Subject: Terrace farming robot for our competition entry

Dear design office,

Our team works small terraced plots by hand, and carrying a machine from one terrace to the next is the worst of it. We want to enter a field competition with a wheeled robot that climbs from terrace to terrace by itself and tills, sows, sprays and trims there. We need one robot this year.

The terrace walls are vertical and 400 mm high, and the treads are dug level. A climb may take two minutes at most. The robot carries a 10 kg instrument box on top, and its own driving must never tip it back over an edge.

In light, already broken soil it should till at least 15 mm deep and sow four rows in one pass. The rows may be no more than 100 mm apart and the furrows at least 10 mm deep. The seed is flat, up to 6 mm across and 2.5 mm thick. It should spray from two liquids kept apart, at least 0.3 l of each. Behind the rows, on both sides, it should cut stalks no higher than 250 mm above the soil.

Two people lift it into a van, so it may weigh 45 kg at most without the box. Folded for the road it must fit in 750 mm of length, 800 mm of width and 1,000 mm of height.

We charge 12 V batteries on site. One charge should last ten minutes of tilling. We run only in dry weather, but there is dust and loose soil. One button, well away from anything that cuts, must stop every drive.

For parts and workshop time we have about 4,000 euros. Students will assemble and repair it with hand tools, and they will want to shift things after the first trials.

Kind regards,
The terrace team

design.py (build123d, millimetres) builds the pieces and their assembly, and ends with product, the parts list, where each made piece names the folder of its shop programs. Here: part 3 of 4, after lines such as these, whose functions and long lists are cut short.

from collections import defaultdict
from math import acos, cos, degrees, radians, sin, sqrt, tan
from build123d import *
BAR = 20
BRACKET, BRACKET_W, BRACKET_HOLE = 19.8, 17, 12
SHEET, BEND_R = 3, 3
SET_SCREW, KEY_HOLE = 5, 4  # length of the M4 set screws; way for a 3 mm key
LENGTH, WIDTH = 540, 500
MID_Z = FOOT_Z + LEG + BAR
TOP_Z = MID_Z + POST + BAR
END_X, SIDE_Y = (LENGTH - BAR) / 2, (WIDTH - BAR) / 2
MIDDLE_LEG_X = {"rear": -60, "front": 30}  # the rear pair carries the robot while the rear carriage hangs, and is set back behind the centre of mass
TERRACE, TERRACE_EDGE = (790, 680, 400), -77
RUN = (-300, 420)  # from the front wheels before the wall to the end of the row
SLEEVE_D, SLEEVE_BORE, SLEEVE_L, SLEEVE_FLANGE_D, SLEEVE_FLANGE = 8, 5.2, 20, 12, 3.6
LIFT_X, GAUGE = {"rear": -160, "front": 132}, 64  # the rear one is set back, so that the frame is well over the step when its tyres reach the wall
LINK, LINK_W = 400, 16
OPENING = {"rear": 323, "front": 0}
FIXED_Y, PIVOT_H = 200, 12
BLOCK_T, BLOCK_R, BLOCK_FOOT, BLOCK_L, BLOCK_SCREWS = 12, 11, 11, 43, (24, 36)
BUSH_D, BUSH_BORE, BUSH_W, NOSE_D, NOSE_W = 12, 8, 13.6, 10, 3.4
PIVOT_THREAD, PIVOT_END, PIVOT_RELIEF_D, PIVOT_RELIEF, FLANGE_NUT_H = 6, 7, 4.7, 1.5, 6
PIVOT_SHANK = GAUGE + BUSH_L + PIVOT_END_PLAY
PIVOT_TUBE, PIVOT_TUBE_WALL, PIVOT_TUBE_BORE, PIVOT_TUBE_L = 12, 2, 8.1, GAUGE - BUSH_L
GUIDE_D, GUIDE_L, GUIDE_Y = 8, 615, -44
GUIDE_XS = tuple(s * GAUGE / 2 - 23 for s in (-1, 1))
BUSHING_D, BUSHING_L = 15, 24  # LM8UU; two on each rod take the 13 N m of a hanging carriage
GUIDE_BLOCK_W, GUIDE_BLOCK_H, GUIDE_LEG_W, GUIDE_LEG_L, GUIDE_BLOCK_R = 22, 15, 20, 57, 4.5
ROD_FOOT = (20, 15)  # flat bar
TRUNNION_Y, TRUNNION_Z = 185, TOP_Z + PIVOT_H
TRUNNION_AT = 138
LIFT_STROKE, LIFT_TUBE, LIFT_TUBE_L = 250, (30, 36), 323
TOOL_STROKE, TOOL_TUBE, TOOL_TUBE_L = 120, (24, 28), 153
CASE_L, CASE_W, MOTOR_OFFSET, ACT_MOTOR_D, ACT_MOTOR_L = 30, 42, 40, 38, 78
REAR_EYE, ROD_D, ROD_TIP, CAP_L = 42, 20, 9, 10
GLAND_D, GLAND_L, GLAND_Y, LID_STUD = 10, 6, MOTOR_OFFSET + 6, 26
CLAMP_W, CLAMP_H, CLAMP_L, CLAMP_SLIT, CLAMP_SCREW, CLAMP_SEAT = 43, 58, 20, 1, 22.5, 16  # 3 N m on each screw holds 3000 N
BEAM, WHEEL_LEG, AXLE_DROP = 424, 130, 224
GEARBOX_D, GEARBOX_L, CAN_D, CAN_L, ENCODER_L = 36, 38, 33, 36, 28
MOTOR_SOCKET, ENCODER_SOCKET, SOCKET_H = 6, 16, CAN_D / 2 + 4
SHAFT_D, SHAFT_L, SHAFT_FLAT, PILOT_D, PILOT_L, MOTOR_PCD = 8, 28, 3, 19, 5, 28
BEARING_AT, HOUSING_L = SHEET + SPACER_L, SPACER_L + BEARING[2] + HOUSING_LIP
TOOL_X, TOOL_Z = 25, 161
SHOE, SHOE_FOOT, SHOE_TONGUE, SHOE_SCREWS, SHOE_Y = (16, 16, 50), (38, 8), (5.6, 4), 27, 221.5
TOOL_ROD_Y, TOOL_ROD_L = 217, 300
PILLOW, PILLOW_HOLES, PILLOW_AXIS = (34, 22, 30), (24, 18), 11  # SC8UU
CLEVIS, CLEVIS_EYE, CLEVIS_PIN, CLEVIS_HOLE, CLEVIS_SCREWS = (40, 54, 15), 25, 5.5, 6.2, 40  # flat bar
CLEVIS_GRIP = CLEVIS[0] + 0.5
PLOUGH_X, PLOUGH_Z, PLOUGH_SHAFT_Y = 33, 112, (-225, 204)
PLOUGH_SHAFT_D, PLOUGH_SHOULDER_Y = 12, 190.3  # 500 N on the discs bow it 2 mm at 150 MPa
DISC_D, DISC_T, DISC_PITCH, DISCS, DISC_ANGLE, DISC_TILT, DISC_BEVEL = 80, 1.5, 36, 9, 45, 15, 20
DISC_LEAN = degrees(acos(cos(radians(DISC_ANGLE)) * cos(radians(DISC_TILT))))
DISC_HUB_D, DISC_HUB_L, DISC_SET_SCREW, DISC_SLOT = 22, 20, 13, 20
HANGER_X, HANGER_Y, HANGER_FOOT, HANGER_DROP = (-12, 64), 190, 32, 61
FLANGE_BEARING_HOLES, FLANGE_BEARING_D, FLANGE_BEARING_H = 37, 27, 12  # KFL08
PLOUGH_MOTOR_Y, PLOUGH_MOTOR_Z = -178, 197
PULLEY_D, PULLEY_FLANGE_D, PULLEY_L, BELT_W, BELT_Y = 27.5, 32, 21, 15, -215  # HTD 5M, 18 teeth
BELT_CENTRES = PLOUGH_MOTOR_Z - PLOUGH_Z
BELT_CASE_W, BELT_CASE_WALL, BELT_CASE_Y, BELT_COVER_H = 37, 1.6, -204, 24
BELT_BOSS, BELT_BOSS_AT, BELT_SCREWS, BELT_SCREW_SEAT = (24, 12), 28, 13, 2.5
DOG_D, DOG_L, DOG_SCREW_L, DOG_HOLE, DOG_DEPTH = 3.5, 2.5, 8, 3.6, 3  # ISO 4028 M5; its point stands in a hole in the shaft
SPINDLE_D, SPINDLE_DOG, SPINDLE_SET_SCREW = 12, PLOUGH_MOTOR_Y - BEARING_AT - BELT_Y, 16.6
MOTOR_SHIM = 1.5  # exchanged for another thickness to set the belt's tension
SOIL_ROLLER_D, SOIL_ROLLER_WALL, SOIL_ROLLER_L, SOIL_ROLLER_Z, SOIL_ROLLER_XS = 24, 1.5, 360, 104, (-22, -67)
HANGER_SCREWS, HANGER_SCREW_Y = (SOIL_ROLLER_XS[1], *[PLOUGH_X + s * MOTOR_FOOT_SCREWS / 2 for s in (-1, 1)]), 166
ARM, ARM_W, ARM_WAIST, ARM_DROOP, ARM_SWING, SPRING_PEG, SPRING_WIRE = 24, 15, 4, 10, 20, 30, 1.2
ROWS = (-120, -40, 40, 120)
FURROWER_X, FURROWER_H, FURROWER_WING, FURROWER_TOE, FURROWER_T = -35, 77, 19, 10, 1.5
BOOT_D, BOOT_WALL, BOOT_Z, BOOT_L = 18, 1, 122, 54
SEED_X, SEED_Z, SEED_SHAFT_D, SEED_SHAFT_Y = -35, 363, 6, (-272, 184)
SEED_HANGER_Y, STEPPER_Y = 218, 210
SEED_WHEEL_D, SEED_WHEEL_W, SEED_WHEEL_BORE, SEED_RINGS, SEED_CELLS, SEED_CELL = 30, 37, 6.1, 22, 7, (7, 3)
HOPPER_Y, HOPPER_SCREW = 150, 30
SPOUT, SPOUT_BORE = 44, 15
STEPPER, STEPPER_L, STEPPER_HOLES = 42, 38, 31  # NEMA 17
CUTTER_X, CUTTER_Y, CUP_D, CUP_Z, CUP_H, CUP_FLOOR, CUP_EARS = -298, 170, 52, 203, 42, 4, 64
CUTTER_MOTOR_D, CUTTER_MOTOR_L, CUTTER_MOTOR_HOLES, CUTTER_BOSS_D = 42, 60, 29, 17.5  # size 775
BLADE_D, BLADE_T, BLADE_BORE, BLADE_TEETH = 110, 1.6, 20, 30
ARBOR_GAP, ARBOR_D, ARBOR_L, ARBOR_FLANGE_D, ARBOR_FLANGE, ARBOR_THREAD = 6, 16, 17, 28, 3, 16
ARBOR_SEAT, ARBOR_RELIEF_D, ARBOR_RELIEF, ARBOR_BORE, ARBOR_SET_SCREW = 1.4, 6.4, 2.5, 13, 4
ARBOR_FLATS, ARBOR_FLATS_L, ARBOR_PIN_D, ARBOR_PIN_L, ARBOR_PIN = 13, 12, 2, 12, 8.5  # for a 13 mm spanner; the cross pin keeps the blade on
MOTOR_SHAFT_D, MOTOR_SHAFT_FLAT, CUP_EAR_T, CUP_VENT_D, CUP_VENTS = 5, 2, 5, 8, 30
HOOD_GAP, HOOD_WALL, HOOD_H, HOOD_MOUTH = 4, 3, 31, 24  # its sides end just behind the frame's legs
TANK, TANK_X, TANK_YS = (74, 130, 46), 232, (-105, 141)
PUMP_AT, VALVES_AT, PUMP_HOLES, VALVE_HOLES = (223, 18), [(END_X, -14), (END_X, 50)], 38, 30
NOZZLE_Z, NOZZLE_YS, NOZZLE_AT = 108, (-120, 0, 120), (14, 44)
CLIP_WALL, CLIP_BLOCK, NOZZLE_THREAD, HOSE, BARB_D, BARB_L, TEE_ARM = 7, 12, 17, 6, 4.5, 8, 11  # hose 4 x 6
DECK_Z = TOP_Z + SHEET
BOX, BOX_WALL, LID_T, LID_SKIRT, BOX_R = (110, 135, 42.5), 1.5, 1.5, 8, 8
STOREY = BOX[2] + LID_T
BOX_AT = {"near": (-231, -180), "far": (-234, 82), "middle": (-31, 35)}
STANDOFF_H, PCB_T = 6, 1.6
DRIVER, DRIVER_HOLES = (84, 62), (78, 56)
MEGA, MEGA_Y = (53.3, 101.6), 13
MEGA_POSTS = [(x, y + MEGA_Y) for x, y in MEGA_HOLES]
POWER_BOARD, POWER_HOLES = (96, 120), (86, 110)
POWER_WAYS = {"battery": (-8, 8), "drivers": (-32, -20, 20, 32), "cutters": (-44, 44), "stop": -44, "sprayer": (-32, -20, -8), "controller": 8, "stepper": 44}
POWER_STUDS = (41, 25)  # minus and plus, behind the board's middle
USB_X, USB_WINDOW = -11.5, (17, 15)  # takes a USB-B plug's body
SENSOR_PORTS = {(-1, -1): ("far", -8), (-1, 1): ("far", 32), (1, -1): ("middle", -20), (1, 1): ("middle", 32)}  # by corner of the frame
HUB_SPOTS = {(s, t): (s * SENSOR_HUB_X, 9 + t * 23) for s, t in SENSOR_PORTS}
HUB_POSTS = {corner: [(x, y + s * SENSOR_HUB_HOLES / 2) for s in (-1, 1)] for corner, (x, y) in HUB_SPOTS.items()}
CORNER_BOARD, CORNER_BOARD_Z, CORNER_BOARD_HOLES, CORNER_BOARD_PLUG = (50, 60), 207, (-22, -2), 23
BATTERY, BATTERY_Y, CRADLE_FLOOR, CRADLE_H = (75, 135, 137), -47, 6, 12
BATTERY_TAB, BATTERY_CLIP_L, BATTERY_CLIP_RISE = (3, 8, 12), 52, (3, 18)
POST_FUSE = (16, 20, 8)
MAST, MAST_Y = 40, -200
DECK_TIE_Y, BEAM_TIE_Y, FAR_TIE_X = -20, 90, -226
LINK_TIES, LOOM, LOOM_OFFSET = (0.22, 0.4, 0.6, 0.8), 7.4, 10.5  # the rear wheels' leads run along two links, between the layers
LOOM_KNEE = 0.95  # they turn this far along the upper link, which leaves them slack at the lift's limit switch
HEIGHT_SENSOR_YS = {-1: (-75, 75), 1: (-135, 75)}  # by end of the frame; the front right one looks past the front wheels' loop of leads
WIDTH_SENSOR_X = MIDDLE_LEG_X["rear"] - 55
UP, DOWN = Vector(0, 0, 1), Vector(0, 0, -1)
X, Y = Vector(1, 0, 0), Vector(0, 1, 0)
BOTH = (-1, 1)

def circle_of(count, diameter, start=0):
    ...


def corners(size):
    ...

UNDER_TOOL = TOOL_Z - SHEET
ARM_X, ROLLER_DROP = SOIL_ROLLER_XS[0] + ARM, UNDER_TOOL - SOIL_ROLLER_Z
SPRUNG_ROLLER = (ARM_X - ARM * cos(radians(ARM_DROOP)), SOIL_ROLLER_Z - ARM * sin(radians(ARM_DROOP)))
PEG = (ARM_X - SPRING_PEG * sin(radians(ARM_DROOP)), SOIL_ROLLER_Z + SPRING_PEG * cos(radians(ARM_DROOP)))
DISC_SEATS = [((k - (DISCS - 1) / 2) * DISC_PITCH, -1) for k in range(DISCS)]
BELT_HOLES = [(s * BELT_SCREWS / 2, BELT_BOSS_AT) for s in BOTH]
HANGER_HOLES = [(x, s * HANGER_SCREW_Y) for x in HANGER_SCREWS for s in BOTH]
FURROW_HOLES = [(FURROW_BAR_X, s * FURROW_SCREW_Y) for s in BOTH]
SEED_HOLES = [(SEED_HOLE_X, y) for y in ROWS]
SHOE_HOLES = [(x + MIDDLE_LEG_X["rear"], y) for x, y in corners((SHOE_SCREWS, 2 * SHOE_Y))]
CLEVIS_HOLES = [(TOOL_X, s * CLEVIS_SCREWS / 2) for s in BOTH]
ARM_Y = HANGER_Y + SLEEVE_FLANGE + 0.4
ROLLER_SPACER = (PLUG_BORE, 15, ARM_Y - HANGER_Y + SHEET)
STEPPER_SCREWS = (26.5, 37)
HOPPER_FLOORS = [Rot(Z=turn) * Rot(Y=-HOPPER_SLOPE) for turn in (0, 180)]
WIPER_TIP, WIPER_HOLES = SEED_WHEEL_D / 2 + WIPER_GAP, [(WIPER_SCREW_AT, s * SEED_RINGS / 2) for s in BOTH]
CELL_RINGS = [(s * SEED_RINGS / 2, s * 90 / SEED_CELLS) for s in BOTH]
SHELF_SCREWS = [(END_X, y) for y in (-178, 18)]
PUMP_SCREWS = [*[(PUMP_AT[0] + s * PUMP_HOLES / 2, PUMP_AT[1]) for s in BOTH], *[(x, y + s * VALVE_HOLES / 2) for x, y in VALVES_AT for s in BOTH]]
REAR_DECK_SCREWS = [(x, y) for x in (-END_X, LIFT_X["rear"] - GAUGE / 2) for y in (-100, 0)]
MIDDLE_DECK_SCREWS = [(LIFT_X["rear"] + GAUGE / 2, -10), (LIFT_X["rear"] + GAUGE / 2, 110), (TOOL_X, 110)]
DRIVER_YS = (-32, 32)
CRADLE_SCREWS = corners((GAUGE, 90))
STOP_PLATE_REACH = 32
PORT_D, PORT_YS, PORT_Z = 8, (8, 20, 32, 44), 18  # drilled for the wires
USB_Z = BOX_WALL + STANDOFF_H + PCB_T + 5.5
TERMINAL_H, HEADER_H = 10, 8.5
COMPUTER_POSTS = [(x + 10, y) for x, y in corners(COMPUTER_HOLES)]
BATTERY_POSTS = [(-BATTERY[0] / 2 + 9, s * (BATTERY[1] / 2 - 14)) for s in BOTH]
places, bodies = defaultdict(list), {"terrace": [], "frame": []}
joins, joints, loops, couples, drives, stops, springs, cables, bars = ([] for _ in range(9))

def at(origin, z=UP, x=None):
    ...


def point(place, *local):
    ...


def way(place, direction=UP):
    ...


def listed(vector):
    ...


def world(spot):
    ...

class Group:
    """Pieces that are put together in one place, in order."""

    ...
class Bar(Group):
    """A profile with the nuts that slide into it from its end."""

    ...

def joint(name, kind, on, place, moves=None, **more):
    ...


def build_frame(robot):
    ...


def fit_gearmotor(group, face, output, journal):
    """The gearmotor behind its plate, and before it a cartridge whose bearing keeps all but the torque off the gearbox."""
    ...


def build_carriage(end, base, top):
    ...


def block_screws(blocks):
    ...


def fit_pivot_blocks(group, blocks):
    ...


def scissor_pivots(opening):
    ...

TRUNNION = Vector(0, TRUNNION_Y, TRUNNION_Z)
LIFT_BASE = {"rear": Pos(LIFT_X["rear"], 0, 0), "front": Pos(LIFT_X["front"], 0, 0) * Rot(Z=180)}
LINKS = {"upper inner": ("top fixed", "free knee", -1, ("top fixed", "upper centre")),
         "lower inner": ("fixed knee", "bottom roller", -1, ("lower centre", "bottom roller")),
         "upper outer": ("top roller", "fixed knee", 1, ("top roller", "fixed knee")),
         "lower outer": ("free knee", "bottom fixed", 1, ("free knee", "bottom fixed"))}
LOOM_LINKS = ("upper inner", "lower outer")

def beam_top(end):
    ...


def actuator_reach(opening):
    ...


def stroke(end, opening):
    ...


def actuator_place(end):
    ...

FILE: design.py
def build_lift(robot, end):
    base, pivots = LIFT_BASE[end], scissor_pivots(OPENING[end])
    pins = {name: base * at(spot, X, Y) for name, spot in pivots.items()}
    owner = {pivot: f"{end} {pair} links" for pair, (*_, own) in LINKS.items() for pivot in own}
    across, outboard = way(base, X), way(base, Y)
    links, bushes, tubes, axles = {}, {}, {}, {}

    def bush(group, pivot, s, come):
        bushes[pivot, s] = group.put("Pivot bush", pins[pivot] * Pos(0, 0, s * GAUGE / 2), come, 25, owner[pivot])

    def link(group, pair, s, come):
        (start, stop, layer, _), body = LINKS[pair], f"{end} {pair} links"
        middle = (pivots[start] + pivots[stop]) / 2 + X * (s * (GAUGE + layer * (BUSH_W + NOSE_W)) / 2 - SHEET / 2)
        links[body, s] = group.put("Scissor link", base * at(middle, X, pivots[stop] - pivots[start]), come, body=body)

    def tube(group, pivot, come):
        tubes[pivot] = group.put("Pivot tube", pins[pivot] * Pos(0, 0, -PIVOT_TUBE_L / 2), come, 50, owner[pivot])

    def nut(group, pivot, s):
        group.put("Flange nut", pins[pivot] * at((0, 0, s * PIVOT_SHANK / 2), UP * s), travel=10, body=owner[pivot])

    def pin(group, pivot, ends=BOTH):
        axles[pivot] = group.put("Pivot pin", pins[pivot], -across, PIVOT_SHANK + 2 * PIVOT_END, owner[pivot])
        for s in ends:
            nut(group, pivot, s)

    def roller(group, pivot, s, come):
        name, place = f"{end} {pivot} {BOTH.index(s) + 1}", pins[pivot] * Pos(0, 0, s * GAUGE / 2)
        bush(group, pivot, s, come)
        group.put("Scissor roller", place, come, 20, name)
        joint(name, "hinge", owner[pivot], place)

    def keeper(group, pivot, toward):
        """It goes between the two profiles lengthwise, and takes a quarter turn into their slots."""
        name, place = f"{end} {pivot} keeper", base * at(pivots[pivot], toward, X)
        group.put("Roller keeper", place, -toward, 30, name)
        group.steps[-1]["turn"] = {"at": world(place.position), "axis": listed(UP), "angle": 90}
        joint(name, "slide", group.body, place * at((0, 0, PIVOT_H + BAR / 2), Y))
        loops.append({"between": [owner[pivot], name], "at": world(place.position), "axis": listed(across)})

    # One side is laid out flat and takes three pins; tubes and the other side are stacked on these, piece by piece
    scissor, standing = Group(f"{end} scissor"), ("upper centre", "fixed knee", "free knee")
    crossings, inner, outer = (*standing, "lower centre"), ("upper inner", "lower inner"), ("upper outer", "lower outer")
    link(scissor, "upper inner", -1, -across)
    for pivot in ("upper centre", "free knee"):
        bush(scissor, pivot, -1, -across)
    for pair in outer:
        link(scissor, pair, -1, -across)
    for pivot in ("fixed knee", "lower centre"):
        bush(scissor, pivot, -1, across)
    link(scissor, "lower inner", -1, across)
    for pivot in standing:
        pin(scissor, pivot, [-1])
        tube(scissor, pivot, across)
    for pair in inner:
        link(scissor, pair, 1, across)
    for pivot in crossings:
        bush(scissor, pivot, 1, across)
    for pair in outer:
        link(scissor, pair, 1, across)
    for pivot in standing:
        nut(scissor, pivot, 1)
    for s in BOTH:
        roller(scissor, "top roller", s, across * -s)
        roller(scissor, "bottom roller", s, across * s)

    fit_pivot_blocks(robot, [base * at((s * GAUGE / 2, FIXED_Y, TOP_Z - BAR), X, -Y) for s in BOTH])
    keeper(robot, "top roller", UP)
    robot.take(scissor, DOWN, TOP_Z)
    for s in BOTH:
        bush(robot, "top fixed", s, across * s)
    tube(robot, "top fixed", outboard)
    pin(robot, "top fixed")
    pin(robot, "top roller")
    carriage = build_carriage(end, base, beam_top(end))
    keeper(carriage, "bottom roller", DOWN)
    robot.take(carriage, DOWN, TOP_Z)
    for s in BOTH:
        bush(robot, "bottom fixed", s, [across * (-s * 20), outboard * 60])
    tube(robot, "bottom fixed", outboard)
    pin(robot, "bottom fixed")
    pin(robot, "bottom roller")

    case, reach = actuator_place(end), actuator_reach(OPENING[end])
    ram, eye, middle = Group(f"{end} actuator", f"{end} actuator case"), case * Pos(0, 0, TRUNNION_AT + reach), case * Pos(0, 0, TRUNNION_AT)
    fixed, _, moving = ram.unit([("Lift actuator case", case), ("Lift actuator cap", case * Pos(0, 0, LIFT_TUBE_L)), ("Lift actuator rod", eye, f"{end} actuator rod")], UP)
    halves = [middle * at((0, 0, 0), X * s, Y * s) for s in BOTH]
    joins.extend([half, fixed, "clamp"] for half in ram.put_all("Trunnion half", halves))
    ram.put_all("Cap screw M5x30", [half * Pos(CLAMP_SCREW, 0, CLAMP_SEAT) for half in halves])
    tube(ram, "lower centre", across)
    blocks = [base * at((s * GAUGE / 2, TRUNNION_Y, TOP_Z), X, Y) for s in BOTH]
    for s, block in zip(BOTH, blocks):
        ram.put("Pivot block", block, across * s, body="frame")
    robot.take(ram, [way(case) * -15, UP * 3, way(case) * -(reach + 40)])
    robot.slot_screws(block_screws(blocks), "Screw M5x16", BLOCK_FOOT)
    pin(robot, "lower centre")
    # Retaining compound of medium strength makes each pair of links one frame with its own bushes, pins and tubes; the crossing links turn on the free noses
    joins.extend([copy, other, "glue"] for (pivot, s), copy in bushes.items() for other in (links[owner[pivot], s], axles[pivot]))
    joins.extend([copy, axles[pivot], "glue"] for pivot, copy in tubes.items())

    guide, block = Group(f"{end} guide"), base * Pos(0, GUIDE_Y, TOP_Z)
    housing = guide.put("Guide block", block * Rot(X=90))
    seats = [block * at((x, 0, z), side) * Pos(0, 0, -BUSHING_L) for x in GUIDE_XS for z, side in ((GUIDE_BLOCK_H, UP), (-GUIDE_LEG_L, DOWN))]
    joins.extend([bushing, housing, "glue"] for bushing in guide.put_all("Ball bushing", seats))  # retaining compound
    robot.take(guide, UP, 70)
    robot.slot_screws([block * Pos(s * GAUGE / 2, 0, 0) for s in BOTH], "Cap screw M5x20", GUIDE_BLOCK_H)
    feet = [base * Pos(x, GUIDE_Y, beam_top(end) - BAR - ROD_FOOT[1]) for x in GUIDE_XS]
    robot.put_all("Guide rod", feet, f"{end} carriage", GUIDE_L)
    robot.put_all("Set screw M4x5", [foot * at((0, -GUIDE_D / 2 - SET_SCREW, ROD_FOOT[1] / 2), -Y) for foot in feet], f"{end} carriage", 15)

    pair = {name: f"{end} {name} links" for name in LINKS}
    joint(f"{end} lift", "slide", "frame", at(point(block, GUIDE_XS[0], 0, GUIDE_BLOCK_H / 2), DOWN), f"{end} carriage")
    joint(f"{end} top pivot", "hinge", "frame", pins["top fixed"], pair["upper inner"])
    joint(f"{end} upper cross", "hinge", pair["upper inner"], pins["upper centre"], pair["upper outer"])
    joint(f"{end} free knee", "hinge", pair["upper inner"], pins["free knee"], pair["lower outer"])
    joint(f"{end} fixed knee", "hinge", pair["upper outer"], pins["fixed knee"], pair["lower inner"])
    joint(f"{end} trunnion", "hinge", "frame", base * at(TRUNNION, X), ram.body)
    joint(f"{end} actuator", "slide", ram.body, case * Pos(0, 0, LIFT_TUBE_L), f"{end} actuator rod", range=[stroke(end, 0), stroke(end, 0) + LIFT_STROKE],
          **({"after": {"travel": RUN[0]}} if end == "front" else {}))
    for first, second, pivot in ((pair["lower outer"], pair["lower inner"], "lower centre"), (pair["lower outer"], f"{end} carriage", "bottom fixed"),
                                 (f"{end} actuator rod", pair["lower inner"], "lower centre")):
        loops.append({"between": [first, second], "at": world(pins[pivot].position), "axis": listed(across)})
    # 300 N on the lift ask 970 N closed and 470 N open
    drives.append({"joint": f"{end} actuator", "by": [fixed, moving], "rated": 1000, "peak": 1000, "speed": 10, "brake": True})


def build_soil_roller(name, x, z):
    roller, middle = Group(name, name), at((x, 0, z), Y)
    tube = roller.put("Roller tube", middle * Pos(0, 0, -SOIL_ROLLER_L / 2))
    # hangers and spacers keep the plugs from working out
    joins.extend([plug, tube, "press"] for plug in roller.put_all("Roller plug", [middle * at((0, 0, s * SOIL_ROLLER_L / 2), UP * s) for s in BOTH]))
    return roller, middle

def build_tool(robot):
    tool = Group("soil tool", "tool")
    joint("tool lift", "slide", "frame", at((TOOL_X, 0, MID_Z), DOWN), "tool", range=[0, TOOL_STROKE])
    tool.put("Tool plate", at((0, 0, UNDER_TOOL), UP, -Y))

    def through_plate(holes, screw, below, above):
        tool.bolts([at((x, y, UNDER_TOOL - below), DOWN, X) for x, y in holes], screw, below + SHEET + above)

    shares = Group("furrowers", "tool")
    carrier = shares.put("Furrower bar", Pos(0, 0, UNDER_TOOL - SHEET))
    for y in ROWS:  # TIG fillets
        joins.append([shares.put("Furrower", at((FURROWER_X, y, UNDER_TOOL - SHEET), Y - X, DOWN), DOWN), carrier, "weld"])
    joins.extend([boot, carrier, "weld"] for boot in shares.put_all("Seed boot", [Pos(x, y, BOOT_Z) for x, y in SEED_HOLES]))
    tool.take(shares, DOWN)
    through_plate(FURROW_HOLES, "Screw M5x16", SHEET, 0)
    for s, piece in zip(BOTH, ("Right hanger", "Left hanger")):
        tool.put(piece, at((0, s * HANGER_Y, UNDER_TOOL), DOWN, X * s))
    tool.put_all("Roller hanger", [at((SOIL_ROLLER_XS[1], s * HANGER_Y, UNDER_TOOL), DOWN, X * s) for s in BOTH])
    tool.put("Motor shim", Pos(PLOUGH_X, -HANGER_SCREW_Y, TOOL_Z))
    tool.put("Plough motor foot", Pos(PLOUGH_X, PLOUGH_MOTOR_Y - SHEET, TOOL_Z + MOTOR_SHIM))
    under_foot = [(x, y) for x, y in HANGER_HOLES if x > 0 > y]
    through_plate(under_foot, "Screw M5x20", SHEET, MOTOR_SHIM + SHEET)
    through_plate([hole for hole in HANGER_HOLES if hole not in under_foot], "Screw M5x16", SHEET, 0)
    tool.put("Clevis", Pos(TOOL_X, 0, TOOL_Z))
    through_plate(CLEVIS_HOLES, "Screw M5x25", 0, CLEVIS[2])
    tool.put_all("Tool shoe", [at((MIDDLE_LEG_X["rear"], s * SHOE_Y, TOOL_Z), UP, X * s) for s in BOTH])
    through_plate(SHOE_HOLES, "Screw M5x20", 0, SHOE_FOOT[1])

    roller, middle = build_soil_roller("second roller", SOIL_ROLLER_XS[1], SOIL_ROLLER_Z)
    roller.put("Fixed axle", middle * Pos(0, 0, SHEET - HANGER_Y), travel=2 * HANGER_Y, body="tool")
    tool.take(roller, DOWN)
    tool.put_all("Screw M5x12", [middle * at((0, 0, s * HANGER_Y), UP * s) for s in BOTH])
    joint("second roller", "hinge", "tool", middle)

    lean = X * (sin(radians(DISC_ANGLE)) * cos(radians(DISC_TILT))) + UP * sin(radians(DISC_TILT))
    rotor = Group("plough rotor", "plough")
    rotor.put("Plough shaft", at((PLOUGH_X, 0, PLOUGH_Z), Y, lean))
    for k, (y, s) in enumerate(DISC_SEATS):
        disc, place = Group(f"plough disc {k + 1}", "plough"), at((PLOUGH_X, y, PLOUGH_Z), Y * s, lean)
        joins.append([disc.put("Disc hub", place), disc.put("Plough disc", place * Rot(Y=DISC_LEAN)), "weld"])  # TIG fillet
        rotor.take(disc, Y, PLOUGH_SHAFT_Y[1] + DISC_D / 2 - y)
        rotor.put("Dog screw", place * at((DOG_L - DOG_SCREW_L - PLOUGH_SHAFT_D / 2, 0, -DISC_SET_SCREW), -X), travel=10)
    tool.take(rotor, DOWN, 80)
    bearings = [at((PLOUGH_X, s * HANGER_Y, PLOUGH_Z), Y * s, X) for s in BOTH]
    for place in bearings:
        tool.unit([("Flange bearing", place), ("Bearing insert", place * Rot(Z=90), "plough")], way(place))
        holes = [place * Pos(s * FLANGE_BEARING_HOLES / 2, 0, 0) for s in BOTH]
        tool.put_all("Screw M4x14", [hole * Pos(0, 0, 4) for hole in holes], travel=22)
        for hole in holes:
            tool.put("Lock nut M4", hole * at((0, 0, -SHEET), DOWN, X), [way(place) * -7.3, (X + DOWN) * 40, DOWN * 60])
    tool.put_all("Set screw M3x4", [place * at((0, SHAFT_D / 2 + 4, FLANGE_BEARING_H - 2.2), Y) for place in bearings], "plough", 10)

    roller, middle = build_soil_roller("first roller", *SPRUNG_ROLLER)
    roller.put("Sprung axle", middle * Pos(0, 0, -ARM_Y), travel=2 * ARM_Y, body="roller arms")
    roller.put_all("Roller spacer", [middle * at((0, 0, s * (ARM_Y - ROLLER_SPACER[2])), UP * s) for s in BOTH], "roller arms")
    for s in BOTH:
        pivot, peg = (at((x, s * HANGER_Y, z), Y * s, -X) for x, z in ((ARM_X, SOIL_ROLLER_Z), PEG))
        _, stop = tool.put_all("Axle sleeve", [pivot, peg])
        arm, coil = (at((ARM_X, y, SOIL_ROLLER_Z), Y, -X) * Rot(Z=-ARM_DROOP) for y in (s * (ARM_Y + SHEET / 2) - SHEET / 2, s * (HANGER_Y + 15)))
        arm = tool.put("Roller arm", arm, Y * s, body="roller arms")
        if s < 0:
            tool.take(roller, DOWN)
            stops.extend({"joint": "roller arms", "at": swing, "between": [arm, stop]} for swing in (0, ARM_SWING))
        tip = middle * at((0, 0, s * (ARM_Y + SHEET)), UP * s)
        tool.put("Axle sleeve", tip, body="roller arms")
        springs.append({"copy": tool.put("Roller spring", coil, Y * s), "from": ["tool", world(point(coil, SLEEVE_D / 2, SPRING_PEG, -2.9))],
                        "to": ["roller arms", world(point(coil, ARM, SLEEVE_D / 2, 2.9))]})
        tool.bolts([place * at((0, 0, -SHEET), DOWN) for place in (pivot, peg)], "Screw M5x30", SHEET + SLEEVE_L)
        tool.put("Screw M5x35", tip * Pos(0, 0, SLEEVE_L), body="roller arms")
    joint("roller arms", "hinge", "tool", at((ARM_X, 0, SOIL_ROLLER_Z), Y), range=[0, ARM_SWING])
    joint("first roller", "hinge", "roller arms", middle)

    motor, case = at((PLOUGH_X, PLOUGH_MOTOR_Y, PLOUGH_MOTOR_Z), -Y, X), at((PLOUGH_X, BELT_CASE_Y, PLOUGH_Z), -Y, X)
    fit_gearmotor(tool, motor, "plough motor", "Pulley spindle")
    tool.put("Set screw M3x4", motor * at((SHAFT_FLAT + 4, 0, BEARING_AT + SPINDLE_SET_SCREW), X), body="plough motor")
    tool.put("Belt case", case)
    wheels = []
    for piece, z, bore, side, body in (("Motor pulley", PLOUGH_MOTOR_Z, SPINDLE_D, X, "plough motor"), ("Plough pulley", PLOUGH_Z, SHAFT_D, lean, "plough")):
        place = at((PLOUGH_X, BELT_Y, z), -Y, side)
        wheels.append(tool.put(piece, place, body=body))
        tool.put("Dog screw", place * at((bore / 2 + DOG_SCREW_L - DOG_L, 0, 0), X), body=body)
    belt = tool.copy("Belt", at((PLOUGH_X, BELT_Y, PLOUGH_Z + BELT_CENTRES / 2), -Y, UP))
    tool.steps.append({"put": [belt], "in_place": "wound"})  # it goes over the flanges with the motor's foot unbolted and tilted
    tool.put("Belt cover", case)
    tool.put_all("Cap screw M4x20", [case * Pos(x, y, BELT_SCREW_SEAT) for x, y in BELT_HOLES])
    joint("plough motor", "hinge", "tool", at(motor.position, Y))
    joint("plough", "hinge", "tool", at((PLOUGH_X, 0, PLOUGH_Z), Y))
    couples.append({"follows": "plough", "drive": "plough motor", "between": wheels[::-1], "belt": belt})

    robot.put("Clevis", Pos(TOOL_X, 0, TOP_Z - BAR - CLEVIS[2]), DOWN)
    robot.slot_screws([at((TOOL_X, s * CLEVIS_SCREWS / 2, TOP_Z - BAR), DOWN) for s in BOTH], "Screw M5x20", CLEVIS[2])
    eyes = (TOOL_ACTUATOR.position.Z + REAR_EYE, TOOL_Z + CLEVIS_PIN)
    fixed, _, moving = robot.unit([("Tool actuator case", TOOL_ACTUATOR), ("Tool actuator cap", TOOL_ACTUATOR * Pos(0, 0, TOOL_TUBE_L)),
                                   ("Tool actuator rod", at((TOOL_X, 0, eyes[1]), DOWN, -X), "tool")], DOWN)
    robot.take(tool, DOWN, 220)
    for z, body in zip(eyes, ("frame", "tool")):
        pin = at((TOOL_X - CLEVIS[0] / 2, 0, z), -X, Y)
        robot.put("Clevis pin", pin, [X * -(CLEVIS_GRIP + 5), *([UP * 22, X * -LENGTH] if body == "tool" else [])], body=body)
        robot.put("E clip", pin * Pos(0, 0, -CLEVIS_GRIP - 0.72), -Y, 10, body)
    for s in BOTH:
        guide, place = Group(f"tool guide {BOTH.index(s) + 1}"), at((0, s * TOOL_ROD_Y, MID_Z + BRACKET_HOLE - PILLOW_HOLES[1] / 2), UP, X * -s)
        guide.put("Pillow block", place)
        feet = [at((t * PILLOW_HOLES[0] / 2, s * (TOOL_ROD_Y + PILLOW_AXIS), MID_Z), UP, Y * s) for t in BOTH]
        for foot in feet:
            guide.put("Corner bracket", foot, Y * s)
        guide.put_all("Screw M4x8", [foot * at((SHEET, 0, BRACKET_HOLE), X) for foot in feet])
        robot.take(guide, UP)
        robot.slot_screws([foot * Pos(BRACKET_HOLE, 0, 0) for foot in feet])
    robot.put_all("Tool rod", [Pos(0, s * TOOL_ROD_Y, TOOL_Z) for s in BOTH], "tool", TOOL_ROD_L)
    for s in BOTH:
        robot.put("Screw M5x12", at((0, s * TOOL_ROD_Y, UNDER_TOOL), DOWN), [DOWN * 13, Y * (s * 45)], body="tool")
    drives.append({"joint": "tool lift", "by": [fixed, moving], "rated": 500, "peak": 500, "speed": 10, "brake": True})


TOOL_ACTUATOR = at((TOOL_X, 0, TOP_Z - BAR - CLEVIS[2] + CLEVIS_PIN - REAR_EYE), DOWN, -X)


SPOUTS = [Vector(SEED_X, s * HOPPER_Y + y, SEED_Z - SPOUT) for s in BOTH for y, _ in CELL_RINGS]
BOOTS = [Vector(x, y, BOOT_Z + BOOT_L) for x, y in SEED_HOLES]


def build_seeder(robot):
    under = TOP_Z - BAR
    hoppers = [Pos(SEED_X, s * HOPPER_Y, SEED_Z) for s in BOTH]
    for place in hoppers:
        robot.put("Seed hopper", place, DOWN)
    robot.slot_screws([at((TOOL_X, s * HOPPER_Y + t * HOPPER_SCREW, under), DOWN) for s in BOTH for t in BOTH])
    drive, face = Group("seed drive"), at((SEED_X, STEPPER_Y, SEED_Z), -Y, DOWN)
    drive.put("Stepper bracket", at((SEED_X, STEPPER_Y - SHEET, under), DOWN, -X))
    fixed, moving = drive.unit([("Stepper", face), ("Stepper shaft", face, "seed shaft")], Y)
    drive.put_all("Screw M3x6", [face * Pos(x, y, SHEET) for x, y in corners((STEPPER_HOLES, STEPPER_HOLES))])
    coupling = face * Pos(0, 0, STEPPER_Y - SEED_SHAFT_Y[1] - 1)
    drive.put("Coupling", coupling, body="seed shaft")
    drive.put("Set screw M4x5", coupling * at((MOTOR_SHAFT_FLAT + SET_SCREW, 0, -7), X), body="seed shaft")
    robot.take(drive, DOWN)
    robot.put("Seed hanger", at((SEED_X, -SEED_HANGER_Y, under), DOWN, X))
    robot.slot_screws([at((SEED_X, -SIDE_Y, under), DOWN), *[at((SEED_X - x, SIDE_Y, under), DOWN) for x in STEPPER_SCREWS]], singly=True)
    wheels = [at(place.position, Y, UP) for place in hoppers]
    robot.step([robot.copy("Seed wheel", place, "seed shaft") for place in wheels], UP, 70)
    robot.put("Seed shaft", at((SEED_X, SEED_SHAFT_Y[0], SEED_Z), Y), -Y, 460, "seed shaft")
    robot.put("Set screw M4x5", coupling * at((SEED_SHAFT_D / 2 + SET_SCREW, 0, 7), X), body="seed shaft", travel=10)
    robot.put_all("Set screw M4x12", [place * at((SEED_WHEEL_D / 2, 0, 0), X) for place in wheels], "seed shaft")
    floors = [place * floor for place in hoppers for floor in HOPPER_FLOORS]
    robot.put_all("Seed wiper", floors, travel=8)
    robot.put_all("Tapping screw", [floor * Pos(x, y, 0) for floor in floors for x, y in WIPER_HOLES], travel=12)
    joint("seed shaft", "hinge", "frame", at(face.position, Y))
    drives.append({"joint": "seed shaft", "by": [fixed, moving], "rated": 0.3, "peak": 0.4, "speed": 360})


def build_cutters(robot):
    for s, name in zip(BOTH, ("right cutter", "left cutter")):
        cutter, face = Group(name), at((CUTTER_X, s * CUTTER_Y, CUP_Z + CUP_FLOOR), DOWN, X)  # the arbor's set screw looks out of the hood's mouth
        cutter.put("Cutter cup", Pos(CUTTER_X, s * CUTTER_Y, CUP_Z))
        fixed, moving = cutter.unit([("Cutter motor", face), ("Cutter motor shaft", face, name)], UP, 70)
        cutter.put("Cutter hood", Pos(CUTTER_X, s * CUTTER_Y, CUP_Z), DOWN)
        cutter.put_all("Screw M4x12", [face * Pos(0, t * CUTTER_MOTOR_HOLES / 2, CUP_FLOOR + HOOD_WALL) for t in BOTH])
        arbor = face * Pos(0, 0, ARBOR_GAP)
        sleeve = cutter.put("Cutter arbor", arbor, body=name)
        joins.append([cutter.put("Spring pin", arbor * at((0, -ARBOR_PIN_L / 2, ARBOR_PIN), Y), body=name), sleeve, "press"])
        cutter.put("Set screw M4x5", arbor * at((MOTOR_SHAFT_FLAT + SET_SCREW, 0, ARBOR_SET_SCREW), X), body=name)
        for piece, z in (("Blade", 0), ("Blade washer", BLADE_T), ("Lock nut M8", BLADE_T + SHEET)):
            cutter.put(piece, arbor * Pos(0, 0, ARBOR_L + z), body=name)
        robot.take(cutter, -X)
        robot.slot_screws([at((-LENGTH / 2, s * CUTTER_Y + t * CUP_EARS / 2, MID_Z - BAR / 2), -X) for t in BOTH], "Screw M5x10", CUP_EAR_T)
        joint(name, "hinge", "frame", at(face.position, DOWN))  # this way the teeth cut and the nut tightens
        drives.append({"joint": name, "by": [fixed, moving], "rated": 0.08, "peak": 0.2, "speed": 24000})


NOZZLE_CLIPS = [*[at((LENGTH / 2, s * SIDE_Y, NOZZLE_Z), UP, X) for s in BOTH], *[at((END_X - BAR / 2, y, MID_Z - BAR / 2), UP, -X) for y in NOZZLE_YS]]


NOZZLE_BARBS = [point(place, NOZZLE_AT[0], 0, NOZZLE_THREAD + BARB_L - NOZZLE_AT[1]) for place in NOZZLE_CLIPS]
TEES = {"suction": at((END_X, PUMP_AT[1], 300), UP, -X), "pressure": Pos(PUMP_AT[0] - 7, 8, 318), "legs": at((END_X, 8, 318), UP, -X),
        "first": at(NOZZLE_BARBS[2] + UP * (TEE_ARM + 2), X, DOWN), "second": at(NOZZLE_BARBS[3] + UP * (TEE_ARM + 2), X, DOWN)}


def build_sprayer(robot):
    for place in NOZZLE_CLIPS:
        jet, seat = Group(f"nozzle {len(places['Nozzle']) + 1}"), place * Pos(NOZZLE_AT[0], 0, -NOZZLE_AT[1])
        jet.put("Nozzle clip", place)
        jet.put("Nozzle", seat, DOWN)
        jet.put("Thin nut M6", seat * Pos(0, 0, CLIP_BLOCK))
        robot.take(jet, way(place, X), 20)
    robot.slot_screws([place * at((0, 0, 0), X) for place in NOZZLE_CLIPS], "Screw M5x12", CLIP_WALL)
    shelf, top = robot.put("Tank shelf", Pos(0, 0, MID_Z), [UP * 30, X * 100]), MID_Z + SHEET
    robot.slot_screws([Pos(x, y, MID_Z) for x, y in SHELF_SCREWS])
    robot.put("Pump", Pos(*PUMP_AT, top))
    robot.put_all("Valve", [Pos(x, y, top) for x, y in VALVES_AT])
    robot.put_all("Screw M3x6", [Pos(x, y, top + SHEET) for x, y in PUMP_SCREWS])
    for y in TANK_YS:  # double-sided tape underneath, and a strip of tape over the lid
        tank = robot.put("Tank", Pos(TANK_X, y, top), X, 90)
        joins.extend([[tank, shelf, "glue"], [robot.put("Tank strap", Pos(TANK_X, y, top), travel=50), tank, "glue"]])


# Range sensors: bracket, its place, and the seat that the sensor takes on it
WALL_SEAT, FLOOR_SEAT, SLOPE_SEAT = at((17, 8, 6), Y, X), at((17, -2, SHEET), UP, X), at((17, 3, 7), Y + UP, X)
SENSORS = [
    *[("Sensor bracket", at((-END_X, y, MID_Z), UP, Y), WALL_SEAT) for y in (-128, 94)],  # corners, looking back
    *[("Sensor bracket", at((x - s * 10, s * SIDE_Y, MID_Z), UP, X * s), WALL_SEAT) for x in (-205, 175) for s in BOTH],  # corners, looking aside
    *[("Sensor bracket", at((s * END_X, y - s * 10, MID_Z - BAR), DOWN, Y * s), FLOOR_SEAT) for s in BOTH for y in HEIGHT_SENSOR_YS[s]],  # height
    *[("Sensor wedge", at((s * END_X, y - s * 10, MID_Z - BAR), DOWN, Y * s), SLOPE_SEAT) for s in BOTH for y in (-30, 30)],  # safety
    *[("Sensor wedge", at((WIDTH_SENSOR_X + s * 10, s * SIDE_Y, MID_Z - BAR), DOWN, X * -s), SLOPE_SEAT) for s in BOTH],  # terrace width
]
CORNER_BOARDS = [at((LENGTH / 2 + 1, s * SIDE_Y, CORNER_BOARD_Z), X, Y) for s in BOTH]
WEBCAM = Pos(LENGTH / 2, 15, TOP_Z - BAR / 2)


def build_sensors(robot):
    for piece, place, seat in SENSORS:  # foam tape
        sensor = Group(f"range sensor {len(places['Range sensor']) + 1}")
        joins.append([sensor.put(piece, place), sensor.put("Range sensor", place * seat), "glue"])
        robot.take(sensor, way(place), 15)
    robot.slot_screws([place for _, place, _ in SENSORS], singly=True)
    holes = [place * Pos(0, y, -1) for place in CORNER_BOARDS for y in CORNER_BOARD_HOLES]
    robot.put_all("Nylon washer", holes)
    robot.put_all("Corner board", CORNER_BOARDS)
    robot.slot_screws(holes, grip=PCB_T + 1)
    robot.put("Webcam", WEBCAM, X)
    robot.slot_screws([WEBCAM * at((0, 0, 0), X)])


def box_place(box, storey=0):
    return Pos(*BOX_AT[box], DECK_Z + storey * STOREY)


DRIVER_POSTS = [(x, y + shift) for shift in DRIVER_YS for x, y in corners(DRIVER_HOLES)]
COMPUTER_AT, BREAKOUT_AT = (-8, 28), (14, -56)
LID_POSTS = [(x + COMPUTER_AT[0], y + COMPUTER_AT[1]) for x, y in COMPUTER_POSTS]
BATTERY_PLACE = Pos(LIFT_X["front"], BATTERY_Y, TOP_Z + CRADLE_FLOOR)
PLUG = at((5, -33, 585), (-1, -1, 0.6), (1, -1, 0))
MAIN_FUSE = BATTERY_PLACE * Pos(*BATTERY_POSTS[1], BATTERY[2] - 1)
BATTERY_CLIPS = [BATTERY_PLACE * at((x, y, BATTERY[2] + BATTERY_TAB[2] - 5 + POST_FUSE[2] * (s > 0)), Y * -s, X) * Rot(X=-s * rise)
                 for s, (x, y), rise in zip(BOTH, BATTERY_POSTS, BATTERY_CLIP_RISE)]
CUTTER_PLUGS = [at((-296, -60, 388), X, (0, -1, -0.4)), at((-290, 93, 394), X, (0, 1, -0.4))]
SENSOR_HUBS = {(s, t): box_place(box, 1) * at((*HUB_SPOTS[s, t], BOX_WALL + STANDOFF_H), UP, X * s) for (s, t), (box, _) in SENSOR_PORTS.items()}
STOP_PLATE = Pos(212, SIDE_Y, TOP_Z)  # at the front corner, far from the blades
STOP_AT = point(STOP_PLATE, 0, -STOP_PLATE_REACH, 0)
MAST_AT = Vector(LIFT_X["rear"] + GAUGE / 2, MAST_Y, TOP_Z)


def build_electrics(robot):
    def fit_boards(group, floor, piece, spots, posts, standoff, screw="Screw M3x6", nut=None, under=0):
        group.put_all(standoff, [floor * Pos(x, y, 0) for x, y in posts])
        if nut:
            group.put_all(nut, [floor * at((x, y, -under), DOWN) for x, y in posts])
        group.put_all(piece, [floor * Pos(x, y, STANDOFF_H) for x, y in spots])
        group.put_all(screw, [floor * Pos(x, y, STANDOFF_H + PCB_T) for x, y in posts])

    robot.put("Rear deck", Pos(0, 0, TOP_Z), -X, 140)
    robot.put("Middle deck", Pos(0, 0, TOP_Z))
    robot.slot_screws([Pos(x, y, TOP_Z) for x, y in REAR_DECK_SCREWS + MIDDLE_DECK_SCREWS])
    floor, rim, tops = Pos(0, 0, BOX_WALL), Pos(0, 0, BOX[2]), {}
    for name in ("near", "far"):
        tops[name] = robot.put("Driver box", box_place(name))
        fit_boards(robot, box_place(name) * floor, "Motor driver", [(0, y) for y in DRIVER_YS], DRIVER_POSTS, "Deck standoff")
    tops["middle"] = robot.put("Power box", box_place("middle"))
    fit_boards(robot, box_place("middle") * floor, "Power board", [(0, 0)], corners(POWER_HOLES), "Deck standoff")
    for name in ("far", "middle"):
        upper = Group(f"{name} controller box")
        joins.append([upper.put("Stacking lid", box_place(name) * rim), tops[name], "snap"])
        tops[name] = upper.put("Controller box", box_place(name, 1))
        hubs = [("Sensor hub", HUB_SPOTS[corner], HUB_POSTS[corner]) for corner, (box, _) in SENSOR_PORTS.items() if box == name]
        for piece, spot, posts in [("Controller", (0, MEGA_Y), MEGA_POSTS), *hubs]:
            fit_boards(upper, box_place(name, 1) * floor, piece, [spot], posts, "Lid standoff", nut="Nut M3", under=BOX_WALL + LID_T)
        robot.take(upper, UP)
    joins.append([robot.put("Lid", box_place("near") * rim), tops["near"], "snap"])
    lid = robot.put("Lid", box_place("far", 1) * rim)
    joins.extend([[lid, tops["far"], "snap"], [robot.put("Power bank", box_place("far", 2) * Pos(8, -10, 0)), lid, "glue"]])  # foam tape
    brain = Group("computer")
    lid = brain.put("Computer lid", box_place("middle", 1) * rim)
    fit_boards(brain, box_place("middle", 2), "Computer", [COMPUTER_AT], LID_POSTS, "Computer standoff", "Cap screw M2.5x5", "Nut M2.5", LID_T)
    joins.extend([[lid, tops["middle"], "snap"], [brain.put("Breakout", box_place("middle", 2) * Pos(*BREAKOUT_AT, 0)), lid, "glue"]])  # foam tape
    robot.take(brain, UP)

    mast = Bar("Mast", MAST, Pos(MAST_AT))
    foot = mast.brackets([at(MAST_AT + Y * BAR / 2, UP, Y)])
    robot.take(mast, UP)
    robot.slot_screws(foot)
    robot.put("Navigation unit", Pos(MAST_AT + UP * MAST))
    robot.put("Screw M5x12", Pos(MAST_AT + UP * (MAST + SHEET)))
    button = Group("stop button")
    button.put("Stop plate", STOP_PLATE)
    button.put("Stop button", Pos(STOP_AT + UP * SHEET))
    button.put("Stop button nut", at(STOP_AT, DOWN))
    robot.take(button, UP)
    robot.slot_screws([STOP_PLATE * Pos(s * 11, 0, 0) for s in BOTH])
    cradle = robot.put("Battery cradle", Pos(LIFT_X["front"], BATTERY_Y, TOP_Z))
    robot.slot_screws([Pos(LIFT_X["front"] + x, BATTERY_Y + y, TOP_Z) for x, y in CRADLE_SCREWS])
    battery = robot.put("Battery", BATTERY_PLACE)
    joins.append([battery, cradle, "glue"])  # hook-and-loop pads, so that it lifts out
    for piece, place, tab in zip(("Black battery clip", "Red battery clip"), BATTERY_CLIPS, (battery, robot.put("Main fuse", MAIN_FUSE))):
        joins.append([robot.put(piece, place, UP), tab, "clamp"])


def along_link(pair, share):
    """A place on that pair's rearmost link of the rear lift: z runs along it, the leads lie toward -x and +y."""
    start, stop, layer, _ = LINKS[pair]
    pivots = scissor_pivots(OPENING["rear"])
    run = pivots[stop] - pivots[start]
    return LIFT_BASE["rear"] * at(pivots[start] + run * share - X * (GAUGE + layer * (BUSH_W + NOSE_W)) / 2, run * -layer, X * -layer)


def wheel_plug():
    return at((LIFT_X["rear"] - GAUGE / 2 - 14, -124, beam_top("rear") - 30), X, (0, -1, -0.3))


def tie_wires(robot):
    top, rear = TOP_Z - BAR / 2, LIFT_BASE["rear"]
    ties = [*[(at((x, s * SIDE_Y, top), X, UP), "frame") for s, xs in zip(BOTH, ((-67, -14, 197), (FAR_TIE_X, -9))) for x in xs],
            *[(at((END_X, y, top), Y, UP), "frame") for y in (-120, -66, -14)], (at((-END_X, DECK_TIE_Y, top), Y, -X), "frame"),
            (at((212, -SIDE_Y, MID_Z - BAR / 2), X, Y), "frame"), *[(at((END_X, s * SIDE_Y, NOZZLE_Z + 36), UP, X), "frame") for s in BOTH]]
    for end, base in LIFT_BASE.items():
        ties += [(base * at((x, y, beam_top(end) - 72), UP, Y * -y), f"{end} carriage") for x, y in corners((GAUGE, BEAM - BAR)) if end == "rear" or x < 0]
        ties += [(base * at((-GAUGE / 2, s * BEAM_TIE_Y, beam_top(end) - BAR / 2), Y, DOWN), f"{end} carriage") for s in BOTH]
    tapes = [*[(at((END_X, y, top), Y, UP), "frame") for y in (-179, -28, 103, 131)], (at((END_X, -SIDE_Y, 310), UP, Y), "frame"),
             (rear * at((GAUGE / 2, (BAR - BEAM) / 2, beam_top("rear") - 98), UP, Y), "rear carriage")]
    for piece, where in (("Cable tie", ties), ("Tape band", tapes)):
        robot.steps.append({"put": [robot.copy(piece, *one) for one in where], "in_place": "tied"})
        joins.extend([name, next(bar.profile for bar in bars if bar.holds(place.position)), "tie"] for name, (place, _) in zip(robot.steps[-1]["put"], where))
    for pair in LOOM_LINKS:
        body = f"rear {pair} links"
        robot.steps.append({"put": [robot.copy("Link tie", along_link(pair, share), body) for share in LINK_TIES], "in_place": "tied"})
        joins.extend([name, next(copy for copy in bodies[body] if "Scissor link" in copy), "tie"] for name in robot.steps[-1]["put"])
    # plugs and their sockets are drawn as one; they and the tees hang in their leads and hoses
    robot.put("Battery plug", PLUG)
    for place in CUTTER_PLUGS:
        robot.put("Motor plug", place, -X)
    robot.put("Motor plug", wheel_plug(), -X, body="rear carriage")
    robot.put_all("Hose clip", [at(spout + UP * BARB_L / 2, DOWN, -X) for spout in SPOUTS], travel=10)
    for boot in BOOTS:  # from behind, through the open scissor
        robot.put("Hose clip", at(boot + DOWN * BARB_L / 2, UP, -X), [UP * 20, Y * -boot.Y, X * -LENGTH], body="tool")
    for place in TEES.values():
        robot.put("Hose tee", place, -X, 10)


def build():
    robot = Group("robot")
    joint("travel", "slide", "terrace", at((LIFT_X["front"], 0, 0), X), "frame", range=list(RUN), after={"rear actuator": stroke("rear", 0)}, lifts_off=True)
    build_frame(robot)
    for end in OPENING:
        build_lift(robot, end)
    for stage in (build_seeder, build_tool, build_cutters, build_sprayer, build_sensors, build_electrics, tie_wires):
        stage(robot)
    robot.put("Terrace", Pos(TERRACE_EDGE, 0, 0), DOWN, TERRACE[2], "terrace")
    return robot.aside + robot.steps


# ---------------------------------------------------------------- wires and hoses

# Where a wire meets its board, from the box's middle, its port and the floor
TERMINAL, DRIVER_HEADER, HEADER, POWER_PAD = (32.5, 0, 16), (31, 0, 15), (25.25, MEGA_Y + 2, 15), (41.5, 0, 13)
HEADER_ENDS = [(HEADER[0], HEADER[1] - s * 12, HEADER[2]) for s in BOTH]  # from the two outermost ports
NEAR_RAIL = [(-302, -238, 431), (-286, -259, 430), (-230, -258, 421), (-170, -257, 419), (-120, -243, 415), (-67, -240, 413.5), (-14, -240, 413.5)]
FAR_RAIL = [(-302, 165, 420), (-264, 228, 415), (FAR_TIE_X, 240, 413.5), (-110, 240, 413.5), (-9, 240, 413.5)]
OVER_FRONT_LIFT = [(64, 72, 428), (100, 80, 415), (164, 80, 415)]
BETWEEN_BOXES = [(-128, 12, 430), (-160, -6, 430), (-215, -8, 432)]
FRONT_LOOP = [(272, -42, 420), (280, -42, 390), (278, -40, 290), (277, -46, 205), (266, -52, 100), (236, -56, 36), (207, -58, 62), (197, -60, 100)]
UNDER_DECK = [(-290, -42, 410), *[(-273.6, DECK_TIE_Y + s * 4, 400) for s in BOTH], (-275, 8, 388), (-262, 30, 380), (-233, 112, 380), (-212, 136, 380)]


def wire(d, colour, *route):
    """A cable through points; a body's name puts the points after it on that body."""
    body, spots = "frame", []
    for item in route:
        if isinstance(item, str):
            body = item
        else:
            spots.append((body, Vector(item)))
    pulls = [(b - a) / (b - a).length ** 2 for (_, a), (_, b) in zip(spots, spots[1:])]
    ways = [pulls[0], *[a + b for a, b in zip(pulls, pulls[1:])], pulls[-1]]
    cables.append({"d": d, "finish": colour if colour == "clear" else f"{colour} plastic",
                   "through": [[on, world(spot), listed(along.normalized())] for (on, spot), along in zip(spots, ways)]})


def port(box, storey, side, y, contact):
    """From a board's contact out through the hole at y in the box's rear (-1) or front (1) wall."""
    wall = BOX[0] / 2
    return [point(box_place(box, storey), side * x, y + shift, z) for x, shift, z in (contact, (wall - 4, 0, PORT_Z), (wall + 4, 0, PORT_Z))]


def beside(route, shift):
    return [Vector(spot) + Vector(shift) for spot in route]


def wire_supply():
    for s, colour, clip, y, stud in zip(BOTH, ("black", "red"), BATTERY_CLIPS, POWER_WAYS["battery"], POWER_STUDS):
        wire(5, colour, point(clip, 0, 0, BATTERY_CLIP_L), point(clip, -5, 0, BATTERY_CLIP_L + 12), point(PLUG, 52, s * 8, 0), point(PLUG, 12, s * 3.6, 0))
        wire(5, colour, point(PLUG, -12, s * 3.6, 0), point(PLUG, -34, s * 3.6, 2), (-72, s * 4, 560), (-106, 8 + y, 505), (-108, 28 + y, 448),
             *port("middle", 0, -1, y, (stud, -y, 16))[::-1])
    for k, (box, y, bend) in enumerate((("near", -32, [(-280, -80, 446), (-308, -150, 442), (-306, -200, 434)]), ("near", 32, [(-275, -70, 428), (-304, -128, 428)]),
                                        ("far", -32, [(-290, 0, 462), (-312, 34, 446)]), ("far", 32, [(-288, -4, 480), (-312, 60, 492), (-312, 108, 452)]))):
        wire(4.5, "red", *port("middle", 0, -1, POWER_WAYS["drivers"][k], POWER_PAD), *beside(BETWEEN_BOXES, (0, 0, 5 * k)), *bend, *port(box, 0, -1, y, TERMINAL)[::-1])
    wire(3, "red", *port("middle", 0, 1, POWER_WAYS["stop"], POWER_PAD), (52, 8, 426), *beside(OVER_FRONT_LIFT, (0, 20, 0)), (200, 130, 412), STOP_AT + Vector(0, -40, -34),
         STOP_AT + Vector(0, -12, -48), STOP_AT + DOWN * 38, STOP_AT + DOWN * (32 - SHEET))


def down_the_links(across, up):
    """One lead of the loom that is tied along two links and turns with them at the knee, so that none hangs slack near the blades."""
    def on(pair, shares):
        return [f"rear {pair} links", *[point(along_link(pair, share), -(BUSH_W + NOSE_W) / 2, LOOM_OFFSET + up, 0) + X * across for share in shares]]

    upper, lower = LOOM_LINKS
    knee = point(along_link(upper, LOOM_KNEE), -(BUSH_W + NOSE_W) / 2, -LOOM_OFFSET, up) + X * across
    under_edge = point(along_link(lower, 0.84), 0, (LINK_W + LOOM) / 2 + 0.5 + up, -across)
    return [*on(upper, LINK_TIES), knee, *on(lower, LINK_TIES), under_edge]

def wire_wheels():
    for end, s in (("rear", -1), ("front", 1)):
        x, top = LIFT_X[end] + s * GAUGE / 2, beam_top(end)
        spare = [(x - 20 - k / 2, 150 - y, top - 71 + z) for k, (y, z) in enumerate((3 * circle_of(6, 112, 120))[:12])] + [(x - 16, 142, top - 28)]
        for t in BOTH:
            tied = [[(x, side * BEAM_TIE_Y + t * more, top - 23.5) for more in (-4, 4)] for side in (-t, t)]
            crossing = [(x + s * 6, -t * 44, top - 46), (x, t * 44, top - 46)]
            if end == "rear":
                beam = [(x - 30, 146, top + 2), (x - 20, 142, top - 20), *([(x - 6, 122, top - 28), *tied[0], *crossing, *tied[1]] if t < 0 else [])]
                motor = [*port("far", 0, -1, -32 + 12 * t, TERMINAL), (-312, 20, 424), (-300, -22, 422)]
                encoder = [*port("far", 1, -1, -26 + 6 * t, HEADER), (-308, 34, 466), (-298, -16, 430)]
            else:
                beam = [(x + 19, -64, top - 120), (x + 18, -68, top - 40), *(crossing if t > 0 else []), *tied[1]]
                motor = [*port("near", 0, -1, -32 + 12 * t, TERMINAL), *beside([*NEAR_RAIL, (197, -240, 413.5), (250, -232, 414), *[(END_X, y, 413.5) for y in (-179, -120, -66)]], (0, 2 * t, 0))]
                encoder = [*port("middle", 1, 1, 14 + 6 * t, HEADER), (50, 60, 462), *beside(OVER_FRONT_LIFT, (0, -8 + 2 * t, 0)), (235, 40, 417), (258, 6, 414),
                           *[(END_X + 2 * t, y, 413.5) for y in (-14, -34)]]
            for start, colour, shift, back in ((motor, "red" if t < 0 else "orange", 1.8, MOTOR_SOCKET), (encoder, "green" if end == "rear" else "yellow", -1.8, ENCODER_SOCKET)):
                socket = Vector(LIFT_X[end], t * (BEAM / 2 - GEARBOX_L - CAN_L - back), top - AXLE_DROP + SOCKET_H)
                drop = [*beside(UNDER_DECK, (shift, 0, 1.8 * t)), *down_the_links(shift, 1.8 * t)] if end == "rear" else beside(FRONT_LOOP, (shift, 2 * t, 0))
                down = [*start, *drop, f"{end} carriage", *beside(beam + (spare if colour == "green" and t > 0 else []), (shift, 0, 0))]
                leg = [*beside([(x, t * y, top - depth) for y, depth in ((160, 36), (185, 50), (188.5, 72), (187, 95), (184, 135))], (shift, 0, 0)), socket + Vector(0, t * 8, 24), socket]
                if end == "rear" and colour == "red":
                    wire(3.5, colour, *down, point(wheel_plug(), -12, -3.6, 0))
                    down = ["rear carriage", point(wheel_plug(), 12, -3.6, 0)]
                wire(3.5, colour, *down, *leg)


def wire_actuators():
    """Beside each motor's lead runs that of its potentiometer."""
    def leads(driver, controller, run, body, loop, case):
        for d, start, shift in ((5, driver, 0), (2, controller, 3.5)):
            gland = [point(case, -CASE_W / 2 - GLAND_L - out, GLAND_Y + shift + up, -CASE_L / 2) for out, up in ((20, -18), (8, 0), (0, 0))]
            wire(d, "black", *start, *beside(run, (0, shift, 0)), body, *beside(loop, (0, shift, 0)), *gland)

    leads([*port("near", 0, -1, 20, TERMINAL), (-308, -180, 424)], [*port("far", 1, -1, -44, HEADER_ENDS[0]), (-312, 10, 470), (-314, -130, 446)],
          [*beside([*NEAR_RAIL, (197, -240, 413.5)], (0, -4.5, 0)), (222, -226, 415), (222, -208, 370), (212, -240, 324), (185, -330, 326), (172, -360, 385)],
          "front actuator case", [(178, -345, 470)], actuator_place("front"))
    leads([*port("far", 0, -1, 44, TERMINAL), (-306, 148, 436)], [*port("far", 1, -1, 44, HEADER_ENDS[1]), (-304, 150, 466)], [(-274, 200, 440), (-233, 250, 470)],
          "rear actuator case", [(-214, 250, 530)], actuator_place("rear"))
    leads([*port("far", 0, -1, 20, TERMINAL), (-312, 124, 422)], [*port("far", 1, -1, 20, HEADER), (-314, 124, 456)], [*FAR_RAIL, (50, 236, 415), (68, 190, 408), (72, 96, 372)],
          "frame", [(74, 10, 356)], TOOL_ACTUATOR)


def wire_tools():
    slack = [(62, -185, 400), (58, -165, 310), (54, -110, 275), (56, -58, 258)]
    for colour, start, shift, back in (("orange", [*port("near", 0, -1, 44, TERMINAL), (-312, -165, 432), *beside(NEAR_RAIL, (0, 5, 0)), (48, -228, 416)], 2, MOTOR_SOCKET),
                                       ("yellow", [*port("middle", 1, 1, -32, HEADER), (60, -14, 462), (84, -80, 428), (70, -150, 416)], -2, ENCODER_SOCKET)):
        socket = Vector(PLOUGH_X, PLOUGH_MOTOR_Y + GEARBOX_L + CAN_L + back, PLOUGH_MOTOR_Z + SOCKET_H)
        wire(3.5, colour, *start, *beside(slack, (shift, 0, 0)), "tool", socket + Vector(12, 14, 26), socket + UP * 14, socket)
    falls = ([(-266, -4, 423), (-302, -16, 412)], [(-280, 0, 422), (-298, 40, 410)])
    for t, y, fall, plug in zip(BOTH, POWER_WAYS["cutters"], falls, CUTTER_PLUGS):
        for s, colour in zip(BOTH, ("red", "black")):
            tab = Vector(CUTTER_X, t * CUTTER_Y + s * 15, CUP_Z + CUP_FLOOR + CUTTER_MOTOR_L + 7)
            wire(2.5, colour, *beside([*port("middle", 0, -1, y, POWER_PAD), (-110, 24 + t * 26, 424), *beside(BETWEEN_BOXES, (0, 0, -8)), *fall], (0, 0, s * 1.3)),
                 point(plug, -12, s * t * 3.6, 0))
            wire(2.5, colour, point(plug, 12, s * t * 3.6, 0), point(plug, 40, s * t * 2, 0), tab + UP * 50, tab + UP * 15, tab)
    plug = Vector(SEED_X, STEPPER_Y + STEPPER_L, SEED_Z)
    wire(3.5, "blue", *port("middle", 0, 1, POWER_WAYS["stepper"], POWER_PAD), (44, 100, 428), (26, 170, 416), (18, 226, 420), (-20, 240, 426), plug + Vector(0, 12, 46), plug + Vector(0, 14, 10), plug)
    top = MID_Z + SHEET
    for k, end in enumerate([Vector(PUMP_AT[0], PUMP_AT[1] - 36, top + 30.5), *[Vector(x - 7, y, top + 28) for x, y in VALVES_AT]]):
        route = [*port("middle", 0, 1, POWER_WAYS["sprayer"][k], POWER_PAD), (46, 40, 430), *beside(OVER_FRONT_LIFT, (0, 3 * k, 0)), (216, 66, 405), end + UP * 50, end]
        for s, colour in zip(BOTH, ("red", "black")):
            wire(1.8, colour, *beside(route, (0, s * 2, 0)))


def wire_logic():
    for y in DRIVER_YS:
        wire(3, "yellow", *port("far", 1, 1, y, HEADER), point(box_place("far"), 74, y, 40), *port("far", 0, 1, y, DRIVER_HEADER)[::-1])
        wire(3, "white", *port("far", 1, 1, -8 if y < 0 else -20, HEADER), (-154, 40, 484), (-168, -34, 478), (-150, y - 156, 440), *port("near", 0, 1, y, DRIVER_HEADER)[::-1])
    wire(4, "grey", *port("middle", 1, 1, -8, HEADER), point(box_place("middle"), 76, 0, 40), *port("middle", 0, 1, POWER_WAYS["controller"], POWER_PAD)[::-1])
    wire(3, "yellow", *port("middle", 1, -1, -32, HEADER), (-100, -14, 478), (-96, -90, 470), MAST_AT + Vector(0, 45, MAST + 25), MAST_AT + Vector(0, 21, MAST + 25))
    computer = box_place("middle", 2) * Pos(*COMPUTER_AT, STANDOFF_H + PCB_T)
    usb = [[point(computer, x, y, 7) for x in (-43.5, -56)] for y in (-18, 0, 18)]
    for box, socket, bends in (("middle", usb[0], [(-114, 14, 498), (-92, -58, 482)]), ("far", usb[1], [(-125, 50, 500), (-196, -14, 484)])):
        inside = [point(box_place(box, 1), USB_X, y, USB_Z) for y in (MEGA_Y - 100, -BOX[1] / 2, MEGA_Y - 57)]
        wire(3.5, "blue", *socket, *bends, *inside)
    wire(3.5, "black", *usb[2], (-100, 104, 518), (-30, 118, 512), (44, 112, 462), *beside(OVER_FRONT_LIFT[1:], (0, 15, 0)), (250, 62, 416), (282, 48, 408), point(WEBCAM, 10, 26, -20), point(WEBCAM, 10, 14, -20))
    bank = point(box_place("far", 2), 8, -79, 7)
    wire(3.5, "white", bank, bank + Vector(4, -14, 2), (-150, -10, 526), (-90, 14, 522), point(computer, -22, -38, 3), point(computer, -22, -28, 0))
    for k in range(12):  # ribbon cable
        start, end = point(computer, 4.2 * k - 13, -24.5, HEADER_H), point(box_place("middle", 2), BREAKOUT_AT[0] + 4.2 * k - 23, BREAKOUT_AT[1], 16)
        wire(4, ("white", "brown", "white", "orange", "white", "grey")[k % 6], start, start + Vector(0, 2, 28), (start + end) / 2 + Vector(0, 6, 50), end + Vector(0, 4, 24), end)
